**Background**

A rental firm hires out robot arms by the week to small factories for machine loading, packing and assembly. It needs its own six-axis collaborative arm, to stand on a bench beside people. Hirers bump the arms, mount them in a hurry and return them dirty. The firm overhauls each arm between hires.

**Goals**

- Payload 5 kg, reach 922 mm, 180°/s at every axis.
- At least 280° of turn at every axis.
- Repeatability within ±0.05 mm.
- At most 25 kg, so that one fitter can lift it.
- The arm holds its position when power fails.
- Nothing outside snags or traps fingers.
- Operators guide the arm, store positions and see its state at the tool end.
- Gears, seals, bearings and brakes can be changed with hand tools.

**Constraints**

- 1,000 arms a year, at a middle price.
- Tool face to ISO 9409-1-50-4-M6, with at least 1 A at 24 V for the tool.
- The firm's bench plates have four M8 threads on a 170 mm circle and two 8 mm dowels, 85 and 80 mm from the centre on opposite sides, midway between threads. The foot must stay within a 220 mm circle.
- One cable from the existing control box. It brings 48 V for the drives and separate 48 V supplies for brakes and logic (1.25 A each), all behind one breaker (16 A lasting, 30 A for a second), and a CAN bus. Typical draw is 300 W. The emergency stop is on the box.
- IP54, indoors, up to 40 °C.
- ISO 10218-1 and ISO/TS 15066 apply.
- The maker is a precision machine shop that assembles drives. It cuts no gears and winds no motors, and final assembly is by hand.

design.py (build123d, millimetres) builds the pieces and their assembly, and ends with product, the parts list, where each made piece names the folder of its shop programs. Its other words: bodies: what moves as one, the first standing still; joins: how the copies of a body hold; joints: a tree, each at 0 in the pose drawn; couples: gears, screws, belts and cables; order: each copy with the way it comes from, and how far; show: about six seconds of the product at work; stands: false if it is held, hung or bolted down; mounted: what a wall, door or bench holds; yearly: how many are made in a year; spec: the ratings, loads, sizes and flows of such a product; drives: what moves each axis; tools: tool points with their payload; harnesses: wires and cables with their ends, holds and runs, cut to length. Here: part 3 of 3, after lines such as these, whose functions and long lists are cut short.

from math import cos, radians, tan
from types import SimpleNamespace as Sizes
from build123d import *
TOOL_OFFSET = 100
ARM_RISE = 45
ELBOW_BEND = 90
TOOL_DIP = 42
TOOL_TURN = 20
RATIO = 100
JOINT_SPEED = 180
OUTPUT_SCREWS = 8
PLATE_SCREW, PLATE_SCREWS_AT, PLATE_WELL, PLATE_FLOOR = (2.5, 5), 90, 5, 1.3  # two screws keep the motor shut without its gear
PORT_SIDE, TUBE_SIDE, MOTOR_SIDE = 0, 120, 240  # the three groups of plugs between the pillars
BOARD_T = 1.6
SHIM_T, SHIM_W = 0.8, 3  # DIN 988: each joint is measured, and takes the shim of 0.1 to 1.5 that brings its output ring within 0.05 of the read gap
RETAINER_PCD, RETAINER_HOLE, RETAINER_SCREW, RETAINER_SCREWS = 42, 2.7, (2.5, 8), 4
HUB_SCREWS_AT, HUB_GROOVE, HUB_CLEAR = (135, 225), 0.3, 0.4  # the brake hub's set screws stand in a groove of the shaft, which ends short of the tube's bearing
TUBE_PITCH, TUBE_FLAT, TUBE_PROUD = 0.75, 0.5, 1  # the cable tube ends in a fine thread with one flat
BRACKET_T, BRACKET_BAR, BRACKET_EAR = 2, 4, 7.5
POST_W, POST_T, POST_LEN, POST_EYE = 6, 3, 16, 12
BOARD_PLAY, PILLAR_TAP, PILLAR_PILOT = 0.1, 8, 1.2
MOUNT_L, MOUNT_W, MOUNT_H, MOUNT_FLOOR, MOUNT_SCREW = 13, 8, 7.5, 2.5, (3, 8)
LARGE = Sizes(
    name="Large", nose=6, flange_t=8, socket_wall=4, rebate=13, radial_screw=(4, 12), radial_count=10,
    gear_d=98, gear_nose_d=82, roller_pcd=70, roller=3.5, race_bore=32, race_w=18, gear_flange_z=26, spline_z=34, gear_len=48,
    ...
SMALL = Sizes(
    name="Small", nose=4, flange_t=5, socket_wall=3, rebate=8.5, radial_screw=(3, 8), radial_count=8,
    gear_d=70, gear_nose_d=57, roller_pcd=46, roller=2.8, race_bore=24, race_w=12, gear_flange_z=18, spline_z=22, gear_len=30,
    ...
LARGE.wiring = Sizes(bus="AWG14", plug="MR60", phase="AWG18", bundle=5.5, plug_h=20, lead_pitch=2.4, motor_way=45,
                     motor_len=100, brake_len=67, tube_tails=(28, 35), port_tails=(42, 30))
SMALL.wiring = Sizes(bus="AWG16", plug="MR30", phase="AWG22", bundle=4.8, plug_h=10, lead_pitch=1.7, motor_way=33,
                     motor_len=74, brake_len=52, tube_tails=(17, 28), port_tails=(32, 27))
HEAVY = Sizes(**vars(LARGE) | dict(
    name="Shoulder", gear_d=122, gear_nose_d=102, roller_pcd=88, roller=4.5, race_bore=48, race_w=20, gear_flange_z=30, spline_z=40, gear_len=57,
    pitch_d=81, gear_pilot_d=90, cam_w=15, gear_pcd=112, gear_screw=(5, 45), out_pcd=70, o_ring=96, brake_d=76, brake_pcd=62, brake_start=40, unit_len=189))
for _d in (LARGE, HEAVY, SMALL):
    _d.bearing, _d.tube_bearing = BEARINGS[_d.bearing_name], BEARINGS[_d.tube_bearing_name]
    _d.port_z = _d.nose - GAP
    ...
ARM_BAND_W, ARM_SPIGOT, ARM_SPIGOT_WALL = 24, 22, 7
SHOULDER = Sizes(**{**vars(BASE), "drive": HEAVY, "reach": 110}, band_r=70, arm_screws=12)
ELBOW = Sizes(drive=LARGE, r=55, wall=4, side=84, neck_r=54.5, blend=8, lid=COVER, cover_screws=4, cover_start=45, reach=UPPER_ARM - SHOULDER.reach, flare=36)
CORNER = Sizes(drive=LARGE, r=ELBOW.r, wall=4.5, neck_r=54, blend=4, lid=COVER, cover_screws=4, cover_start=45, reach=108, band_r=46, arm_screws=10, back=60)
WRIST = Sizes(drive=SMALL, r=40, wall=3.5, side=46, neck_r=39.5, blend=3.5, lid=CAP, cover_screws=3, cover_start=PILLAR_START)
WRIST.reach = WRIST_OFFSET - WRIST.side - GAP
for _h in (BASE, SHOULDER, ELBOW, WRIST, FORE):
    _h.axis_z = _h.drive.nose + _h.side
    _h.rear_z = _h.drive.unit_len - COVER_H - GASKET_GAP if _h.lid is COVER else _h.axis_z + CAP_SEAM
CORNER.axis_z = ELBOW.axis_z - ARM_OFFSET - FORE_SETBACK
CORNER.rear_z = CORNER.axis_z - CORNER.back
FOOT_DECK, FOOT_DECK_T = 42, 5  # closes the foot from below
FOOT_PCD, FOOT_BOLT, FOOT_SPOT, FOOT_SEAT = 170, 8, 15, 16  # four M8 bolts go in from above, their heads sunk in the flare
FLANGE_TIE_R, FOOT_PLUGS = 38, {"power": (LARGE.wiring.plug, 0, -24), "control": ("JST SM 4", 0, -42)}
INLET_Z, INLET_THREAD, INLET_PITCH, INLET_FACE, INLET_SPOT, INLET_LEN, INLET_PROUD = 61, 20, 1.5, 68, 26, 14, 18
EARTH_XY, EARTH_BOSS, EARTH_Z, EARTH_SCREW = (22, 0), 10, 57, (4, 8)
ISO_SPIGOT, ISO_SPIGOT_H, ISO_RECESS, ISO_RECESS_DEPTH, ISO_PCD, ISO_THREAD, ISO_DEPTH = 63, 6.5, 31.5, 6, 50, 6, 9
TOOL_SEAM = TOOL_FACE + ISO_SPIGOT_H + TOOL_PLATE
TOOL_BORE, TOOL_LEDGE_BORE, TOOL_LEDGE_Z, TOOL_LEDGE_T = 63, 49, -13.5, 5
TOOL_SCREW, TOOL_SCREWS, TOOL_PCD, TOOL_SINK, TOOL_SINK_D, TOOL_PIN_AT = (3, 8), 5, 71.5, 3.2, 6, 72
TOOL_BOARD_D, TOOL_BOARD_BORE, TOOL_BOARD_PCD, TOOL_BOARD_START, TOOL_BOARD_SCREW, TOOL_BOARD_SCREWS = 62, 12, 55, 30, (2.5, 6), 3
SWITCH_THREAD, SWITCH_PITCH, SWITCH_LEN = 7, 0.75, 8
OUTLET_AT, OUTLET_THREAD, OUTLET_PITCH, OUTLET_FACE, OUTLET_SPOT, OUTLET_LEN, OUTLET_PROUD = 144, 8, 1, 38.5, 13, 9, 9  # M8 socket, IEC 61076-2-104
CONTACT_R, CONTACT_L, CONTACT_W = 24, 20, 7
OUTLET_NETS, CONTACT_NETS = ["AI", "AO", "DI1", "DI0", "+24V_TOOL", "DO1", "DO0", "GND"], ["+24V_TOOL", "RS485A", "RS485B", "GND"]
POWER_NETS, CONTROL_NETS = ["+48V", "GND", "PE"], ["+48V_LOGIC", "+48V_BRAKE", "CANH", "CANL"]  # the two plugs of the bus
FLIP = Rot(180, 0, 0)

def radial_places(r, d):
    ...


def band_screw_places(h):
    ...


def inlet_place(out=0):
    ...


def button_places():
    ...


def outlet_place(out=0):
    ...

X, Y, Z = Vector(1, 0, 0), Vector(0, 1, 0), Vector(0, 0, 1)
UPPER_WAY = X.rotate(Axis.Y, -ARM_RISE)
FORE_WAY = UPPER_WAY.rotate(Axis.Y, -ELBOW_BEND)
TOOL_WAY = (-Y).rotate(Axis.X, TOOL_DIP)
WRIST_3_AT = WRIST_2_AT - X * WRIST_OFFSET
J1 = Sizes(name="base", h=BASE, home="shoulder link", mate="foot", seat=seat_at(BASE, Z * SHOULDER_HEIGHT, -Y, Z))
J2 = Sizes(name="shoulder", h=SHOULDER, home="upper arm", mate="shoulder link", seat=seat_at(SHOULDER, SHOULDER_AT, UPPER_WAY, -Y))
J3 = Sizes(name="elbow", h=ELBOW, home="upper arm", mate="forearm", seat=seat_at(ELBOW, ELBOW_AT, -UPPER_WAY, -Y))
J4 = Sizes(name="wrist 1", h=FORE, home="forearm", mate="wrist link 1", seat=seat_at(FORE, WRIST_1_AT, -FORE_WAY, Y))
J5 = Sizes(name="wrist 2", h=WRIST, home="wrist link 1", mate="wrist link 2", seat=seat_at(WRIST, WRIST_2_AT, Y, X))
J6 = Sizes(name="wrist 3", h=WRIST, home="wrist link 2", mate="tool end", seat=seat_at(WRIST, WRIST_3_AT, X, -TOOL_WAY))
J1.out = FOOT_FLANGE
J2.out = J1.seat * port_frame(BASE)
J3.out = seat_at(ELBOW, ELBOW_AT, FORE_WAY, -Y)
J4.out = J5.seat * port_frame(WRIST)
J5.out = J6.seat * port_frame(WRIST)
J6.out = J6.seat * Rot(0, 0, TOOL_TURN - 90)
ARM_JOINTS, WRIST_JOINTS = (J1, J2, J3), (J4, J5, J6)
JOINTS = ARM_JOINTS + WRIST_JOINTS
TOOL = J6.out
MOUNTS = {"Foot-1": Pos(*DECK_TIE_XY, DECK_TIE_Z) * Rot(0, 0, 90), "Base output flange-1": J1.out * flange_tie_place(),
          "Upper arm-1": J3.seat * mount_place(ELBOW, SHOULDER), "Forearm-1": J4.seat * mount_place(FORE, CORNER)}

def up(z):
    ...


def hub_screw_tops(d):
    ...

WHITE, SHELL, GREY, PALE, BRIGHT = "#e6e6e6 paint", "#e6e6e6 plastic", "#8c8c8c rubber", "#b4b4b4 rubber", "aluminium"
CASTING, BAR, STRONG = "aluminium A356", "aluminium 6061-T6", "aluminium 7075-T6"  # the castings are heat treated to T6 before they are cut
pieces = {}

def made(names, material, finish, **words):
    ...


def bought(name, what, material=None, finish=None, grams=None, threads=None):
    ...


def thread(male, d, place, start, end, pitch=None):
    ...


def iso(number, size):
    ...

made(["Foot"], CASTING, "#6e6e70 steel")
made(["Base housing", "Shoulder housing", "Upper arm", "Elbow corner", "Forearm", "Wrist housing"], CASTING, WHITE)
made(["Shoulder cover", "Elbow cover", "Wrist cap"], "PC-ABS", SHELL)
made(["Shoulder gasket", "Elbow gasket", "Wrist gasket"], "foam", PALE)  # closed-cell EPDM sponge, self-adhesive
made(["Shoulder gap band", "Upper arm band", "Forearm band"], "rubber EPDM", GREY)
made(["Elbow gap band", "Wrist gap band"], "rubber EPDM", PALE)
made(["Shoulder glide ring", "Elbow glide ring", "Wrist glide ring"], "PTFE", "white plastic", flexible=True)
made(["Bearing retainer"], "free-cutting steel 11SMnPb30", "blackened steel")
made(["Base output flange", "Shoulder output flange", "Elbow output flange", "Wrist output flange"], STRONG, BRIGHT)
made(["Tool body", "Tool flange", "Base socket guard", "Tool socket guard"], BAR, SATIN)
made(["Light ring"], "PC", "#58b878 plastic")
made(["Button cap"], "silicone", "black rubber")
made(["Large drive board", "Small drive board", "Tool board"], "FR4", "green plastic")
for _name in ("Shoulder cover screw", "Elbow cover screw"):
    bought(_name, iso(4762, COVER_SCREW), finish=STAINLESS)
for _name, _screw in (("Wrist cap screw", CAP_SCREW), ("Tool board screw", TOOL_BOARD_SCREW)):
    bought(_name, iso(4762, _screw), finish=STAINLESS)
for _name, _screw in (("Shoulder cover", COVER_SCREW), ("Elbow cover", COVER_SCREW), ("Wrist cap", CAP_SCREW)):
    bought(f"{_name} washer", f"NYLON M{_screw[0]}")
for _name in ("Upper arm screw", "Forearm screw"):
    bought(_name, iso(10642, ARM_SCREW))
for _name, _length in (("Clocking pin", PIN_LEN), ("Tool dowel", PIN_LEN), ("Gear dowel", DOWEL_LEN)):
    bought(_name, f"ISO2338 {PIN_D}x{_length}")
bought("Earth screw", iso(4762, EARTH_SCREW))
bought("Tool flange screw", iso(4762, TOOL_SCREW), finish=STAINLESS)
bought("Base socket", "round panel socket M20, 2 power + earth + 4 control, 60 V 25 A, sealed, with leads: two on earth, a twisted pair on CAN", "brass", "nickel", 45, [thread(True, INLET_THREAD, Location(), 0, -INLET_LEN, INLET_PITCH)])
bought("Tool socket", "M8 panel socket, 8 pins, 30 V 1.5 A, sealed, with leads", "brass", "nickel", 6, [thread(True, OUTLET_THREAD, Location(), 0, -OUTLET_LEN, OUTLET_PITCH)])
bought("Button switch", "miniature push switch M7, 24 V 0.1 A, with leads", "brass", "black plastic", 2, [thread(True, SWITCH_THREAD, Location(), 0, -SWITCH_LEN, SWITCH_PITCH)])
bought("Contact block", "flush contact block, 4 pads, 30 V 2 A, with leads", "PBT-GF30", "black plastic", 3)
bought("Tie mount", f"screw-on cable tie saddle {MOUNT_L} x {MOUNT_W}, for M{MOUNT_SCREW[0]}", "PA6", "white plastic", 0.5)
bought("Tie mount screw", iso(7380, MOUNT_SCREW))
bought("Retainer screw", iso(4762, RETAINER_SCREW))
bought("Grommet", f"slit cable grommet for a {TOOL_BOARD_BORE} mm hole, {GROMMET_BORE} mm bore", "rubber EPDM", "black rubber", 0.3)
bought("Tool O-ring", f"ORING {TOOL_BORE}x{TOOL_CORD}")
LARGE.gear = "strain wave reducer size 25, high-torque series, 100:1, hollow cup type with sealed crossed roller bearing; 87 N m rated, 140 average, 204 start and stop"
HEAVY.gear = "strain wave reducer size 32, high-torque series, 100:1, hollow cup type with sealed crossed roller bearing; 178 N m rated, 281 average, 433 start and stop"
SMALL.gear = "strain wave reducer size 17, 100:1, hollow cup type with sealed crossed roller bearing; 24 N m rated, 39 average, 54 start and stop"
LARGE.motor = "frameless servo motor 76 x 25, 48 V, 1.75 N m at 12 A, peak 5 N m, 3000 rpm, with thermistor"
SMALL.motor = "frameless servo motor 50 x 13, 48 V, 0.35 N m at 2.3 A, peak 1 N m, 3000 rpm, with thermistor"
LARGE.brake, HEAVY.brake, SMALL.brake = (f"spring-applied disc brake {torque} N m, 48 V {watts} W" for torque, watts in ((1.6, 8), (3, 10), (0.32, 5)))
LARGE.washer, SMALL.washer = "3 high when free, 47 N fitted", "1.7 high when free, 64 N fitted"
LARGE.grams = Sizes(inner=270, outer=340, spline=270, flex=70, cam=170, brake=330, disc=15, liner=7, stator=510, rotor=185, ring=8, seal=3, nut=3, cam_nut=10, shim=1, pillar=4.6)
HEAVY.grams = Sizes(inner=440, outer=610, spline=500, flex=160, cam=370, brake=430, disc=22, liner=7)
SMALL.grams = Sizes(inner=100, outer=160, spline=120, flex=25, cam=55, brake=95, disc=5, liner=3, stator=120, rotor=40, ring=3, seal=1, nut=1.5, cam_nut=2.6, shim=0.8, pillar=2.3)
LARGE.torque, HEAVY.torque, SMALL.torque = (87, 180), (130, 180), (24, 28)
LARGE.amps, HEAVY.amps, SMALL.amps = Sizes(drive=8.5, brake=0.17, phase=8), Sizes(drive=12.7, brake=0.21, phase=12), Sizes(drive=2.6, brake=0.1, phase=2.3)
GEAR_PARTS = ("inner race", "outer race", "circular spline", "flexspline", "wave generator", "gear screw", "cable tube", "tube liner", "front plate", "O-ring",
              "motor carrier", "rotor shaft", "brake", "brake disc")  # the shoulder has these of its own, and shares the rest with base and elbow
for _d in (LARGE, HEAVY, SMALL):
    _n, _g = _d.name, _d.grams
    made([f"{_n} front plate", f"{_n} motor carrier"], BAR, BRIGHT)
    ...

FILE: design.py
for _d in (LARGE, SMALL):
    _n, _g = _d.name, _d.grams
    made([f"{_n} encoder hub"], BAR, BRIGHT)
    made([f"{_n} brake hub"], "steel C45", "blackened steel")
    made([f"{_n} cable bracket"], "PA6", "black plastic")
    made([f"{_n} pillar"], "brass C360", "brass")
    pieces[f"{_n} pillar"]["threads"] = [thread(True, _d.pillar_thread, end, _d.pillar_stud, PILLAR_PILOT) for end in (up(_d.pillar_len), FLIP)]
    bought(f"{_n} upper pillar", f"hexagon spacer M{_d.pillar_thread} x {_d.upper_len}, female-female", "brass", "nickel", _g.pillar,
           [thread(False, _d.pillar_thread, end, 0, -PILLAR_TAP) for end in (up(_d.upper_len), FLIP)])
    bought(f"{_n} stator", _d.motor, "steel", "copper", _g.stator)
    bought(f"{_n} rotor", _d.motor, "steel", "nickel", _g.rotor)
    for _ring in ("inner", "outer"):
        bought(f"{_n} bearing {_ring} ring", f"BEARING {_d.bearing_name}")  # clearance C3, as the m5 journal would close a normal one
    bought(f"{_n} wave washer", f"bearing preload wave washer for a {_d.bearing[1]} mm bore, {_d.washer}", "spring steel", "blackened steel", 1)
    for _part, _size in (("lip", _d.seal), ("inner", _d.nose_seal)):
        bought(f"{_n} {_part} seal", "rotary shaft lip seal {} x {} x {} NBR".format(*_size), "rubber NBR", "black rubber", _g.seal)
    for _side in ("motor", "output"):
        bought(f"{_n} {_side} encoder ring", f"two-track magnetic code ring {_d.ring_bore} x {_d.ring_d}", "steel", "blackened steel", _g.ring)
    bought(f"{_n} read head", f"absolute magnetic encoder read head for a {_d.ring_d} mm ring, SPI, 3.3 V", "PBT-GF30", "black plastic", 0.2)
    bought(f"{_n} encoder shim", f"shim ring DIN 988 {_d.hub_bore} x {_d.hub_bore + 2 * SHIM_W}, chosen from 0.1 to 1.5 thick", "steel", "steel", _g.shim)
    bought(f"{_n} tube bush", f"flanged nylon cable bush for a {_d.tube_bore} mm bore", "PA6", "white plastic", 0.2)
    for _part, _size in (("output", _d.out_screw), ("brake", _d.brake_screw), ("plate", PLATE_SCREW), ("bracket", _d.bracket_screw)):
        bought(f"{_n} {_part} screw", iso(4762, _size))
    bought(f"{_n} radial screw", iso(10642, _d.radial_screw))
    bought(f"{_n} hub screw", iso(4026, _d.hub_screw))
    bought(f"{_n} hub nut", f"thin hexagon panel nut M{_d.hub_bore} x {TUBE_PITCH}", "brass", "nickel", _g.nut, [thread(False, _d.hub_bore, Location(), 0, _d.nut_t, TUBE_PITCH)])
    bought(f"{_n} cam nut", f"thin hexagon lock nut M{_d.shaft_end_d} x {_d.cam_pitch}", "steel", "zinc steel", _g.cam_nut, [thread(False, _d.shaft_end_d, Location(), 0, _d.cam_nut_t, _d.cam_pitch)])
for _ring, _grams in (("inner", 1.2), ("outer", 1.9)):
    bought(f"Large tube bearing {_ring} ring", f"BEARING {LARGE.tube_bearing_name}")
    bought(f"Small tube bearing {_ring} ring", "thin-section ball bearing {} ZZ, {} x {} x {}".format(SMALL.tube_bearing_name, *SMALL.tube_bearing), "steel", "steel", _grams)


# ---- Bodies, joins, joints and the order of assembly
def batch(name, count, turn=1):
    """The names of the turn-th batch of so many copies."""
    return [f"{name}-{(turn - 1) * count + k + 1}" for k in range(count)]


def put(names, way=None, travel=None):
    step = {"put": [names] if isinstance(names, str) else names}
    return step if way is None else {**step, "from": way, "travel": travel}


def way_of(place):
    return Plane(place).z_dir


def put_each(names, places, travel=20):
    return [put(name, way_of(place), travel) for name, place in zip(names, places)]


def mount_on(link):
    return f"Tie mount-{list(MOUNTS).index(link) + 1}"


def mount_parts(link):
    """The tie mount on that link and its screw, if it has one."""
    return [mount_on(link), mount_on(link).replace("-", " screw-")] if link in MOUNTS else []


def screw_mount(link):
    """In an arm, the mount goes in through the open end and down onto its seat, and its screw through the hole opposite."""
    if link not in MOUNTS:
        return []
    (mount, screw), place = mount_parts(link), MOUNTS[link]
    path = [way_of(place) * 10, Plane(place).x_dir * ARM_SPIGOT] if "arm" in link else [way_of(place) * 60]
    return [{"put": [mount], "path": path}, put(screw, way_of(place), 2 * SHOULDER.band_r)]


def stretch_on(name):
    # a closed ring is stretched over its seat; a rubber band waits on the neck while the links are joined, and is then drawn over the screws
    return {"put": [name], "in_place": "opened"}


bodies = {"foot": ["Foot-1", "Base socket-1", "Base socket guard-1", "Earth screw-1", *mount_parts("Foot-1")], "shoulder link": [],
          "upper arm": ["Upper arm band-1", *batch("Upper arm screw", SHOULDER.arm_screws)],
          "forearm": ["Elbow corner-1", "Forearm band-1", *batch("Forearm screw", CORNER.arm_screws)], "wrist link 1": [], "wrist link 2": [],
          "tool end": ["Tool body-1", "Tool flange-1", "Light ring-1", "Tool board-1", "Grommet-1", "Tool dowel-1", "Tool socket-1", "Tool socket guard-1", "Contact block-1", "Tool O-ring-1",
                       *batch("Tool board screw", TOOL_BOARD_SCREWS), *batch("Tool flange screw", TOOL_SCREWS), *batch("Button cap", 2), *batch("Button switch", 2)]}
# screws, pillars and nuts go in with medium thread locker, except those of covers and caps, whose plastic it would craze
# "glue" is retaining compound on metal seats, silicone at the tool end and under the socket guards, a peelable sealant under the bands, and the adhesive backing of gaskets
joins = [["Light ring-1", "Tool body-1", "glue"], ["Tool dowel-1", "Tool body-1", "press"], ["Contact block-1", "Tool flange-1", "glue"],
         *[[cap, "Tool body-1", "glue"] for cap in batch("Button cap", 2)],
         ["Base socket guard-1", "Foot-1", "glue"], ["Tool socket guard-1", "Tool body-1", "glue"],
         ["Upper arm band-1", "Shoulder housing-1", "glue"], ["Forearm band-1", "Elbow corner-1", "glue"]]
joints, couples, drives, closing = [], [], [], []

# housing, output flange, the link that this sits in, family of the rings and their number, the axis against the drive's z, the controller's limits, the angle in the pose
JOINT_TABLE = (("Base housing-1", "Base output flange-1", "Foot-1", "Shoulder", 1, 1, (-175, 175), 0),
               ("Shoulder housing-1", "Shoulder output flange-1", "Base housing-1", "Shoulder", 2, -1, (-265, 85), -ARM_RISE),
               ("Upper arm-1", "Elbow output flange-1", "Elbow corner-1", "Elbow", 1, -1, (-160, 160), -ELBOW_BEND),
               ("Forearm-1", "Wrist output flange-1", "Wrist housing-1", "Wrist", 1, 1, (-265, 85), ARM_RISE + ELBOW_BEND - 270),
               ("Wrist housing-1", "Wrist output flange-2", "Wrist housing-2", "Wrist", 2, 1, (-175, 175), TOOL_DIP),
               ("Wrist housing-2", "Wrist output flange-3", "Tool body-1", "Wrist", 3, 1, (-175, 175), TOOL_TURN))


def close_lid(family, number, housing, body, out):
    lid, count = ("Wrist cap", WRIST.cover_screws) if family == "Wrist" else (f"{family} cover", (SHOULDER if family == "Shoulder" else ELBOW).cover_screws)
    parts = [f"{family} gasket-{number}"], [f"{lid}-{number}"], batch(f"{lid} washer", count, number), batch(f"{lid} screw", count, number)
    bodies[body] += sum(parts, [])
    joins.append([f"{family} gasket-{number}", housing, "glue"])
    closing.extend(put(names, out, 60) for names in parts)


def add_joint(j, index, housing, flange, socket, family, number, sense, limits, angle):
    """Enters one drive unit in the product's tables, and keeps the steps that build it and fix its flange."""
    d, rotor, rear = j.h.drive, f"{j.name} rotor", way_of(j.seat)

    def many(name, count):
        if name in GEAR_PARTS:
            return batch(f"{d.name} {name}", count, sum(other.h.drive is d for other in JOINTS[:index + 1]))
        return batch(f"{(LARGE if d is HEAVY else d).name} {name}", count, index % 3 + 1)

    j.part = part = lambda name: many(name, 1)[0]
    glide, gap_band = (f"{family} {name}-{number}" for name in ("glide ring", "gap band"))
    pin, gear_dowel = f"Clocking pin-{index + 1}", f"Gear dowel-{index + 1}"
    inner, outer, heads = many("bearing inner ring", 2), many("bearing outer ring", 2), many("read head", 2)
    gear_screws, output_screws, radial = many("gear screw", d.gear_screws), many("output screw", OUTPUT_SCREWS), many("radial screw", d.radial_count)
    plate_screws, upper_pillars, bracket_screws = many("plate screw", 2), many("upper pillar", 3), many("bracket screw", 3)
    tube_inner, tube_outer = part("tube bearing inner ring"), part("tube bearing outer ring")
    bushes, hub_screws = many("tube bush", 2), many("hub screw", len(HUB_SCREWS_AT))
    retainer = [batch("Bearing retainer", 1, index + 1), batch("Retainer screw", RETAINER_SCREWS, index + 1)] if d.fixed_bearing else []

    bodies[j.home] += [housing, glide, gear_dowel, *outer, *heads, *gear_screws, *plate_screws, *upper_pillars, *bracket_screws, *many("brake screw", 3), *many("pillar", 3),
                       *sum(retainer, []), *mount_parts(housing),
                       *map(part, ("outer race", "circular spline", "front plate", "lip seal", "O-ring", "motor carrier", "stator", "wave washer", "brake", "drive board", "cable bracket"))]
    bodies[j.mate] += [flange, gap_band, pin, tube_inner, *bushes, *output_screws, *radial, *mount_parts(flange),
                       *map(part, ("inner race", "flexspline", "inner seal", "cable tube", "tube liner", "encoder shim", "encoder hub", "hub nut", "output encoder ring"))]
    bodies[rotor] = [*map(part, ("rotor shaft", "rotor", "wave generator", "cam nut", "brake hub", "brake disc", "motor encoder ring")), *hub_screws, *inner, tube_outer]
    joins.extend([[part("stator"), part("motor carrier"), "glue"], [part("rotor"), part("rotor shaft"), "glue"], [gap_band, socket, "glue"], [glide, housing, "press"],
                  [part("motor encoder ring"), part("brake hub"), "glue"], [part("output encoder ring"), part("encoder hub"), "glue"],
                  [part("lip seal"), part("front plate"), "press"], [part("inner seal"), part("flexspline"), "press"], [part("cable tube"), flange, "press"],
                  [pin, flange, "press"], [gear_dowel, housing, "press"], *[[ring, part("rotor shaft"), "press"] for ring in inner],
                  *[[head, part("drive board"), "solder"] for head in heads], [tube_outer, part("brake hub"), "press"],
                  *[[bush, part("cable tube"), "press"] for bush in bushes]])

    housing_moves = j in (J1, J2)
    on, moves = (j.mate, j.home) if housing_moves else (j.home, j.mate)
    hinge = {"type": "hinge", "at": j.seat.position, "axis": rear * sense}
    joints.extend([{"name": j.name, "on": on, "moves": moves, "range": [limit - angle for limit in limits], **hinge}, {"name": rotor, "on": j.home, "moves": rotor, **hinge}])
    couples.append({"follows": rotor, "drive": j.name, "ratio": RATIO if housing_moves else -RATIO, "between": [part("wave generator"), part("flexspline")], "unit": True})
    drives.append({"joint": j.name, "by": [part("stator"), part("rotor")], "rated": d.torque[0], "peak": d.torque[1], "speed": JOINT_SPEED, "brake": True})

    ahead = lambda names: put(names, -rear, d.unit_len)
    behind = lambda names: put(names, rear, d.unit_len)
    group = lambda name, *steps: {"group": f"{j.name} {name}", "steps": list(steps)}
    built = lambda name: f"@{j.name} {name}"
    rear_bearing, washer = [inner[1], outer[1]], part("wave washer")
    if d.fixed_bearing:  # it is clamped in the carrier first, and the shaft is pressed into it with the inner ring backed from behind
        on_shaft, in_plate, in_carrier = [], [behind(washer)], [ahead(names) for names in (rear_bearing, *retainer)]
    else:
        on_shaft, in_plate, in_carrier = [behind(rear_bearing)], [], [ahead(washer)]
    j.build = [
        group("shaft", put(part("rotor shaft")), ahead(part("rotor")), ahead([inner[0], outer[0]]), *on_shaft),
        group("plate", put(part("front plate")), ahead(part("lip seal")), ahead(part("O-ring")), *in_plate),
        group("brake hub", put(part("brake hub")), behind([tube_inner, tube_outer]), behind(part("motor encoder ring"))),
        group("motor", put(part("motor carrier")), *in_carrier, ahead(part("stator")), ahead(built("shaft")), ahead(built("plate")), ahead(plate_screws),
              behind([part("brake"), part("brake disc")]), behind(many("brake screw", 3)), behind(built("brake hub")),
              *put_each(hub_screws, [j.seat * place for place in hub_screw_tops(d)]), ahead(part("wave generator")), ahead(part("cam nut")), behind(many("pillar", 3))),
        group("output", put(flange), behind(part("cable tube")), put(pin, Plane(j.out).x_dir, 20), *screw_mount(flange)),
        group("board", put(part("drive board")), ahead(heads[0]), behind(heads[1])),  # the heads are reflowed with the other parts
        group("encoder", put(part("encoder hub")), ahead(part("output encoder ring"))),
        group("joint", put(housing), *screw_mount(housing), ahead(gear_dowel), ahead(built("motor")),
              ahead([*map(part, ("outer race", "inner race", "circular spline", "flexspline"))]), ahead(gear_screws), ahead(part("inner seal")), stretch_on(glide),
              ahead(built("output")), ahead(output_screws), behind(built("board")), behind(upper_pillars), behind(part("encoder shim")), behind(built("encoder")), behind(part("hub nut")),
              ahead(bushes[0]), behind(part("tube liner")), behind(bushes[1]), behind(part("cable bracket")), behind(bracket_screws))]
    j.fix = [*put_each(radial, [j.out * place for place in radial_places(j.h.r, d)]), stretch_on(gap_band)]
    j.last_fixing, j.last_radial = bracket_screws[-1], radial[-1]
    close_lid(family, number, housing, j.home, rear)


for _index, (_j, _row) in enumerate(zip(JOINTS, JOINT_TABLE)):
    add_joint(_j, _index, *_row)
close_lid("Elbow", 2, "Elbow corner-1", "forearm", Y)

BUTTONS = [TOOL * place for place in button_places()]

order = [
    *[step for j in JOINTS for step in j.build],
    {"group": "tool face", "steps": [put("Tool flange-1"), put("Contact block-1", TOOL_WAY, 20), put("Tool O-ring-1", -TOOL_WAY, 20)]},
    {"group": "tool board", "steps": [put("Tool board-1"), put("Grommet-1", -TOOL_WAY, 10)]},
    {"group": "tool", "steps": [put("Tool body-1"), put("Light ring-1", -TOOL_WAY, 30), put("@tool board", -TOOL_WAY, 40), put(batch("Tool board screw", TOOL_BOARD_SCREWS), -TOOL_WAY, 30),
                                *put_each(batch("Button switch", 2), BUTTONS), *put_each(batch("Button cap", 2), BUTTONS), put("Tool socket-1", way_of(TOOL * outlet_place()), 20),
                                put("Tool socket guard-1", way_of(TOOL * outlet_place()), 20),
                                put("Tool dowel-1", TOOL_WAY, 20)]},
    put("Foot-1"), *screw_mount("Foot-1"), put("Base socket-1", Y, 40), put("Base socket guard-1", Y, 40), put("Earth screw-1", Z, 60),
    put("@base joint", Z, 40), *J1.fix,
    put("@shoulder joint", -Y, 40), *J2.fix,
    put("@elbow joint", UPPER_WAY, 40), *put_each(batch("Upper arm screw", SHOULDER.arm_screws), [J2.seat * p for p in band_screw_places(SHOULDER)]), stretch_on("Upper arm band-1"),
    put("Elbow corner-1", Y, 40), *J3.fix,
    put("@wrist 1 joint", FORE_WAY, 40), *put_each(batch("Forearm screw", CORNER.arm_screws), [J3.out * p for p in band_screw_places(CORNER)]), stretch_on("Forearm band-1"),
    put("@wrist 2 joint", -Y, 30), *J4.fix,
    put("@wrist 3 joint", -X, 30), *J5.fix,
    put("@tool", TOOL_WAY, 30), *J6.fix,
    put("@tool face", TOOL_WAY, 20), put(batch("Tool flange screw", TOOL_SCREWS), TOOL_WAY, 20),
    *closing]


# ---- Wiring
# Rails: three of 48 V come from the control box, enter at the base socket and run from board to board with their one return, earth and the CAN pair.
#   All three lie behind one electronic breaker in the box, which opens above 16 A lasting or 30 A for a second: the return carries no more, on AWG14 PTFE (21 A) and MR60 plugs (30 A).
#   +48V feeds the bridges only: 13 A lasting, twice the typical draw. Lifting 5 kg through full stretch with all axes at full speed takes 17 A, for under a second.
#     The box's brake chopper lies on the arm's side of its contactor. The three wrist drives (7.8 A, 9.1 A peak) lie behind the 10 A fuse F1 of the elbow's board.
#   +48V_BRAKE feeds the brake coils (0.85 A) and enables the gate drivers. +48V_LOGIC feeds the converters (1 A). The box limits each to 1.25 A; AWG26 and 2 A plugs.
#     So the wrist's return is protected at 12.5 A, on AWG16 PTFE (15.6 A) and MR30 plugs (15 A).
#   3.3 V, 0.6 A from a converter on each board feeds its controller and read heads; 24 V from the tool board feeds the lamps and, by a switch with a current limit (1.5 A lasting), tool socket and contact block.
# Each motor: bridge Q1 to Q6 of its own drive board, by the motor leads on J5; the large ones (12 A lasting, 16.5 A peak) on MR30. Its thermistor: J8 on the large boards, J5 on the small.
# Each brake: switch Q7, by the brake leads on J6. Each encoder: read heads U5 (motor) and U6 (output), soldered on the drive board. Buttons: tool board J3 and J4. Tool socket: J5. Contact block: J6.
# The stop button is on the control box (stop category 1): the motors brake the arm, and after 0.3 s each of its two timed channels cuts +48V and +48V_BRAKE. No turning motor can feed the brake rail,
#   so the gates go off and the springs close all brakes, whatever the controllers do; encoders and gripper stay on. The shoulder's brake alone holds 2.6 times the loaded arm,
#   and stops it from full speed in 20 degrees. The box's release button feeds +48V_BRAKE with +48V off: a chosen joint is then moved by hand, without drive power.
# Each joint is built and tested with the bus through its tube, threaded and given its plugs on the bench, and tied off at mid travel. The links part at the plugs of its free end.
#   The wires are fine-stranded and lie loose: 175 degrees in the tube is 1100 (large) and 1640 (small) a metre, where they bear 1430 and 1710.
#   CAN is a twisted pair of 120 ohms with neither jacket nor screen, which would bear only 600 degrees a metre.
DRIVE_AMPS, LOGIC_AMPS = 13, 1
CAN_PAIR = {"kind": "1x2x0.08 twisted pair, 120 ohm, lay 15 mm, PTFE robot cable", "d": 1.4}
CAN_PIN = CONTROL_NETS.index("CANH") + 1


def spot(frame, side, out, z, across=0):
    return (frame * Rot(0, 0, side) * Pos(out, across, z)).position


def heading(frame, side):
    return Plane(frame * Rot(0, 0, side)).x_dir


def on_axis(j, z):
    return spot(j.seat, 0, 0, z)


def wire(net, start, end, size, colour, amps, kind="silicone"):
    return [net, start, end, f"{size} {kind} {colour}", round(amps, 2)]


def leads(unit, at, out, row, pitch):
    return {"on": unit, "by": "lead", "at": at, "out": out, "row": row, "pitch": pitch}


def stator_leads(j, name, ref, cores, length, plug_h, pitch, across=0, **words):
    """From the winding, through the carrier's window and round the board's edge to a plug on top."""
    d, way = j.h.drive, j.h.drive.wiring.motor_way
    at, (_, plug, aside) = lambda *place: spot(j.seat, MOTOR_SIDE, *place), d.plugs[ref]
    crest = d.board_top + plug_h + (way - plug) / 2 + 3
    return {"name": f"{j.name} {name}", "after": j.last_fixing,
            "ends": {"motor": leads(j.part("stator"), at(d.brake_flat + 4, d.stack_z + d.stack + d.end_turn, across), way_of(j.seat), heading(j.seat, MOTOR_SIDE + 90), pitch),
                     "plug": {"board": j.part("drive board"), "ref": ref, "fitted_in_place": True, "keyed": "the motor's plug has pins, those of the bus have sockets"}},
            "runs": [{"via": ["motor", length, at(way, d.board_z, across), at(way, d.board_top + plug_h, aside), at((way + plug) / 2, crest, aside), "plug"], **words}],
            "wires": [wire(net, f"motor.{pin}", f"plug.{pin}", *core) for pin, (net, *core) in enumerate(cores, 1)]}


def motor_leads(j):
    """The small motors' thermistor shares the plug of the phases."""
    d, w = j.h.drive, j.h.drive.wiring
    phases = [(net, w.phase, colour, d.amps.phase) for net, colour in zip("UVW", ("brown", "black", "grey"))]
    sensor = [("NTC", "AWG26", "white", 0.01), ("GND", "AWG26", "blue", 0.01)]
    if d is SMALL:
        return [stator_leads(j, "motor", "J5", [phases[0], sensor[0], phases[1], sensor[1], phases[2]], w.motor_len, w.plug_h, w.lead_pitch)]
    return [stator_leads(j, "motor", "J5", phases, w.motor_len, w.plug_h, w.lead_pitch, 1), stator_leads(j, "thermistor", "J8", sensor, 76, 8, 1.2, -5.5, cover="twisted")]


def brake_leads(j):
    d = j.h.drive
    at, (_, plug, across) = lambda *place: spot(j.seat, MOTOR_SIDE, *place), d.plugs["J6"]
    return {"name": f"{j.name} brake", "after": j.last_fixing,
            "ends": {"brake": leads(j.part("brake"), at(d.brake_flat, d.brake_z + 4, across + 3), heading(j.seat, MOTOR_SIDE), heading(j.seat, MOTOR_SIDE + 90), 1.2),
                     "plug": {"board": j.part("drive board"), "ref": "J6"}},
            "runs": [{"via": ["brake", d.wiring.brake_len, at(d.motor_flat + 2.5, d.board_z, across + 1), at((d.motor_flat + plug) / 2, d.board_top + 15, across), "plug"], "cover": "twisted"}],
            "wires": [wire("+48V_BRAKE", "brake.1", "plug.1", "AWG26", "red", 0.2), wire("BRAKE", "brake.2", "plug.2", "AWG26", "blue", 0.2)]}


def tube_side(j):
    """The bus from the plugs, over the bracket's bar and down the cable tube."""
    d = j.h.drive
    tie = {"tie": j.part("cable bracket"), "at": spot(j.seat, TUBE_SIDE, d.pillar_pcd / 4, d.bracket_z + BRACKET_T + d.wiring.bundle / 2), "along": heading(j.seat, TUBE_SIDE)}
    return Sizes(board=j.part("drive board"), refs=("J3", "J4"), hold=tie, tails=d.wiring.tube_tails, way=[on_axis(j, d.tube_end), on_axis(j, -d.flange_t)], when={})


def port_side(j):
    """The bus from the plugs, down the bracket's post and the board's edge, and into the side port."""
    d = j.h.drive
    tie = {"tie": j.part("cable bracket"), "at": spot(j.seat, PORT_SIDE, d.port_flat + d.wiring.bundle / 2, d.bracket_z - POST_EYE), "along": way_of(j.seat)}
    return Sizes(board=j.part("drive board"), refs=("J1", "J2"), hold=tie, tails=d.wiring.port_tails, way=[spot(j.seat, PORT_SIDE, d.carrier_d / 2 + d.wiring.bundle, d.board_z - 8)], when={})


def tool_side():
    grip = {"by": "Grommet-1", "at": spot(TOOL, 0, 0, TOOL_LEDGE_Z + BOARD_T / 2), "along": TOOL_WAY}
    return Sizes(board="Tool board-1", refs=("J1", "J2"), hold=grip, tails=(32, 24), way=[], when={})


def bus_cores(fed):
    """Net, plug, pin, size, colour and amps of each single wire of the bus that feeds these joints."""
    size = fed[0].h.drive.wiring.bus
    drive, brakes = min(DRIVE_AMPS, sum(j.h.drive.amps.drive for j in fed)), sum(j.h.drive.amps.brake for j in fed)
    power = ((size, "red", drive), (size, "black", drive + brakes + LOGIC_AMPS), (size, "green-yellow", 0))
    control = (("AWG26", "orange", LOGIC_AMPS), ("AWG26", "violet", brakes))
    return [(net, plug, pin, *core) for plug, nets, cores in (("power", POWER_NETS, power), ("control", CONTROL_NETS, control)) for pin, (net, core) in enumerate(zip(nets, cores), 1)]


def bus_wires(fed):
    return [wire(net, f"{plug} a.{pin}", f"{plug} b.{pin}", *core, "flex PTFE") for net, plug, pin, *core in bus_cores(fed)]


def can_pair(start, first, end, last):
    """Between two ends, from the pin of CANH at each."""
    cores = [[net, str(first + k), str(last + k), colour, 0.05] for k, (net, colour) in enumerate((("CANH", "yellow"), ("CANL", "white")))]
    return [{**CAN_PAIR, "from": start, "to": end, "cores": cores}]


def tool_wires():
    """The tool end takes no drive power and has no brake."""
    cores = (("+48V_LOGIC", "control a.1", "power b.1", "AWG26", "orange", LOGIC_AMPS), ("GND", "power a.2", "power b.2", "AWG22", "black", LOGIC_AMPS),
             ("PE", "power a.3", "power b.3", "AWG22", "green-yellow", 0))
    return [wire(*core, "flex PTFE") for core in cores]


def later(side, step):
    """Its plugs are led through the side port as the links are joined, and then plugged in and tied from the open rear."""
    side.when = {"after": step}
    return side


def plug_in(harness, key, side, threaded=False):
    harness["holds"][key] = {**side.hold, **side.when}
    for kind, ref, tail in zip(("power", "control"), side.refs, side.tails):
        harness["ends"][f"{kind} {key}"] = {"board": side.board, "ref": ref, "fitted_in_place": threaded, "keyed": "by the length of the tails; like plugs have the same pin order", **side.when}
        harness["runs"].append([key, tail, f"{kind} {key}"])
    return harness


def mount_tie(link, d):
    return {"tie": mount_on(link), "at": (MOUNTS[link] * up(MOUNT_H + d.wiring.bundle / 2)).position, "along": Plane(MOUNTS[link]).x_dir}


def bus(name, wires, j, a, b, runs, threaded=True, **holds):
    """From the joint j, with which it is built, to its free end b."""
    harness = {"name": f"{name} bus", "after": j.last_fixing, "ends": {}, "holds": holds, "runs": runs, "wires": wires,
               "cables": can_pair("control a", CAN_PIN, "control b", 1 if j is J6 else CAN_PIN)}
    return plug_in(plug_in(harness, "a", a), "b", b, threaded)


def joint_bus(name, wires, j, b, length):
    a = tube_side(j)
    return bus(name, wires, j, a, b, [["a", length, *a.way, *b.way, "b"]])


def upper_arm_bus():
    a, b = port_side(J3), later(port_side(J2), "Upper arm band-1")
    runs = [{"via": [key, length, *side.way, "arm"], "cover": "braid"} for key, side, length in (("a", a, 368), ("b", b, 178))]
    return bus("Upper arm", bus_wires(JOINTS[2:]), J3, a, b, runs, threaded=False, arm=mount_tie("Upper arm-1", LARGE))


def forearm_bus():
    """Its power plug sits on the elbow board's fused outlet."""
    a, b, wires = tube_side(J3), later(port_side(J4), "Forearm band-1"), bus_wires(WRIST_JOINTS)
    a.refs, a.tails, wires[0][0] = ("J7", "J4"), (34, a.tails[1]), "+48V_WRIST>+48V"
    runs = [["a", 368, *a.way, on_axis(J3, CORNER.axis_z + 44), "arm"], {"via": ["arm", 262, *b.way, "b"], "cover": "braid"}]
    return bus("Forearm", wires, J3, a, b, runs, arm={**mount_tie("Forearm-1", SMALL), **b.when})


def foot_plugs(out, **words):
    """The two plug pairs that lie on the foot's deck."""
    return {kind: {"on": "Foot-1", "by": by, "at": [x, y, FOOT_DECK + FOOT_DECK_T + 4], "out": out, "row": Y, **words} for kind, (by, x, y) in FOOT_PLUGS.items()}


def inlet_leads():
    wires = [wire(net, f"socket.{lead}", f"{plug}.{pin}", *core, "flex PTFE") for lead, (net, plug, pin, *core) in enumerate(bus_cores(JOINTS), 1)]
    return {"name": "Inlet leads", "after": "Earth screw-1",
            "ends": {"socket": leads("Base socket-1", inlet_place(-INLET_LEN).position, -Y, X, 2.1), **foot_plugs(X),
                     "earth": {"on": "Earth screw-1", "by": "ring M4", "at": [*EARTH_XY, EARTH_Z], "out": Y, "row": Z}},
            "holds": {"deck": mount_tie("Foot-1", LARGE)},
            "runs": [["socket", 33, "deck"], ["deck", 65, "power"], ["deck", 80, "control"], ["socket", 55, "earth"]], "cables": can_pair("socket", len(wires) + 1, "control", CAN_PIN),
            "wires": [*wires, wire("PE", f"socket.{len(wires) + 3}", "earth.1", LARGE.wiring.bus, "green-yellow", 0, "flex PTFE")]}


def base_bus():
    """Its tails are long enough to be plugged in while the base joint is held over the foot."""
    ends = {f"{kind} b": {**end, "mates": f"Inlet leads.{kind}"} for kind, end in foot_plugs(-X, after="@base joint", fitted_in_place=True).items()}
    top = tube_side(J1)
    harness = {"name": "Base bus", "after": J1.last_fixing, "ends": ends, "holds": {"b": mount_tie("Base output flange-1", LARGE)},
               "runs": [["a", 259, *top.way, "b"], ["b", 116, "power b"], ["b", 126, "control b"]], "wires": bus_wires(JOINTS),
               "cables": can_pair("control a", CAN_PIN, "control b", CAN_PIN)}
    return plug_in(harness, "a", top)


def tool_leads(unit, place, pitch, ref, nets, length, *way):
    supply = {"+24V_TOOL": ("AWG26", "red", 1.5), "GND": ("AWG26", "black", 1.5)} if "+24V_TOOL" in nets else {}
    return {"name": f"{unit} leads", "after": "Tool socket-1" if unit != "Contact block-1" else J6.last_radial,
            "ends": {"unit": leads(unit, place.position, way_of(place), Plane(place).y_dir, pitch), "plug": {"board": "Tool board-1", "ref": ref, "fitted_in_place": unit == "Tool socket-1"}},
            "runs": [["unit", length, *way, "plug"]],
            "wires": [wire(net, f"unit.{pin}", f"plug.{pin}", *supply.get(net, ("AWG28", "white", 0.1))) for pin, net in enumerate(nets, 1)]}


harnesses = [
    *[harness for j in JOINTS for harness in motor_leads(j)], *map(brake_leads, JOINTS), inlet_leads(), base_bus(),
    joint_bus("Shoulder", bus_wires(JOINTS[1:]), J2, later(port_side(J1), J2.last_radial), 300), upper_arm_bus(), forearm_bus(),
    joint_bus("Wrist 1", bus_wires(JOINTS[4:]), J4, later(port_side(J5), J4.last_radial), 202),
    joint_bus("Wrist 2", bus_wires(JOINTS[5:]), J5, later(port_side(J6), J5.last_radial), 202),
    joint_bus("Wrist 3", tool_wires(), J6, later(tool_side(), J6.last_radial), 144),
    tool_leads("Button switch-1", BUTTONS[0] * up(-SWITCH_LEN) * FLIP, 1.25, "J3", ["GUIDE", "GND"], 20),
    tool_leads("Button switch-2", BUTTONS[1] * up(-SWITCH_LEN) * FLIP, 1.25, "J4", ["STORE", "GND"], 20),
    tool_leads("Tool socket-1", TOOL * outlet_place(-OUTLET_LEN) * FLIP, 1.05, "J5", OUTLET_NETS, 22),
    tool_leads("Contact block-1", TOOL * Pos(CONTACT_R, 0, TOOL_SEAM), 2, "J6", CONTACT_NETS, 55, spot(TOOL, 25, CONTACT_R, TOOL_SEAM + 8), spot(TOOL, 70, CONTACT_R + 2, TOOL_SEAM + 7))]

product = {
    "name": "Six-axis collaborative robot arm",
    "yearly": 1000,
    "pieces": pieces,
    "bodies": bodies,
    "joins": joins,
    "joints": joints,
    "couples": couples,
    "drives": drives,
    "tools": [{"on": "Tool flange-1", "at": WRIST_3_AT + TOOL_WAY * TOOL_OFFSET, "payload_kg": 5}],
    "order": order,
    "harnesses": harnesses,
    "show": [{"move": {"base": -70, "shoulder": -20, "elbow": 175, "wrist 1": 25, "wrist 2": -90 - TOOL_DIP, "wrist 3": -60}, "seconds": 1.6},
             {"move": {"shoulder": 0, "elbow": 185, "wrist 1": -5}, "seconds": 0.7},
             {"move": {"shoulder": -20, "elbow": 175, "wrist 1": 25}, "seconds": 0.6},
             {"move": {"base": 30, "wrist 3": 90}, "seconds": 1.3},
             {"move": {"shoulder": 0, "elbow": 185, "wrist 1": -5}, "seconds": 0.7},
             {"move": {j.name: 0 for j in JOINTS}, "seconds": 1.6}],
    "stands": False,
    "mounted": ["Foot-1"],
    "spec": {"grams": 24000, "volts": 48, "watts": 300, "ip": 54, "mates": [["Tool flange-1", f"PCD {ISO_PCD}"], ["Foot-1", f"PCD {FOOT_PCD}"]],
             "loads": [{"on": "Tool flange-1", "newtons": 50, "way": [0, 0, -1]}]},
}
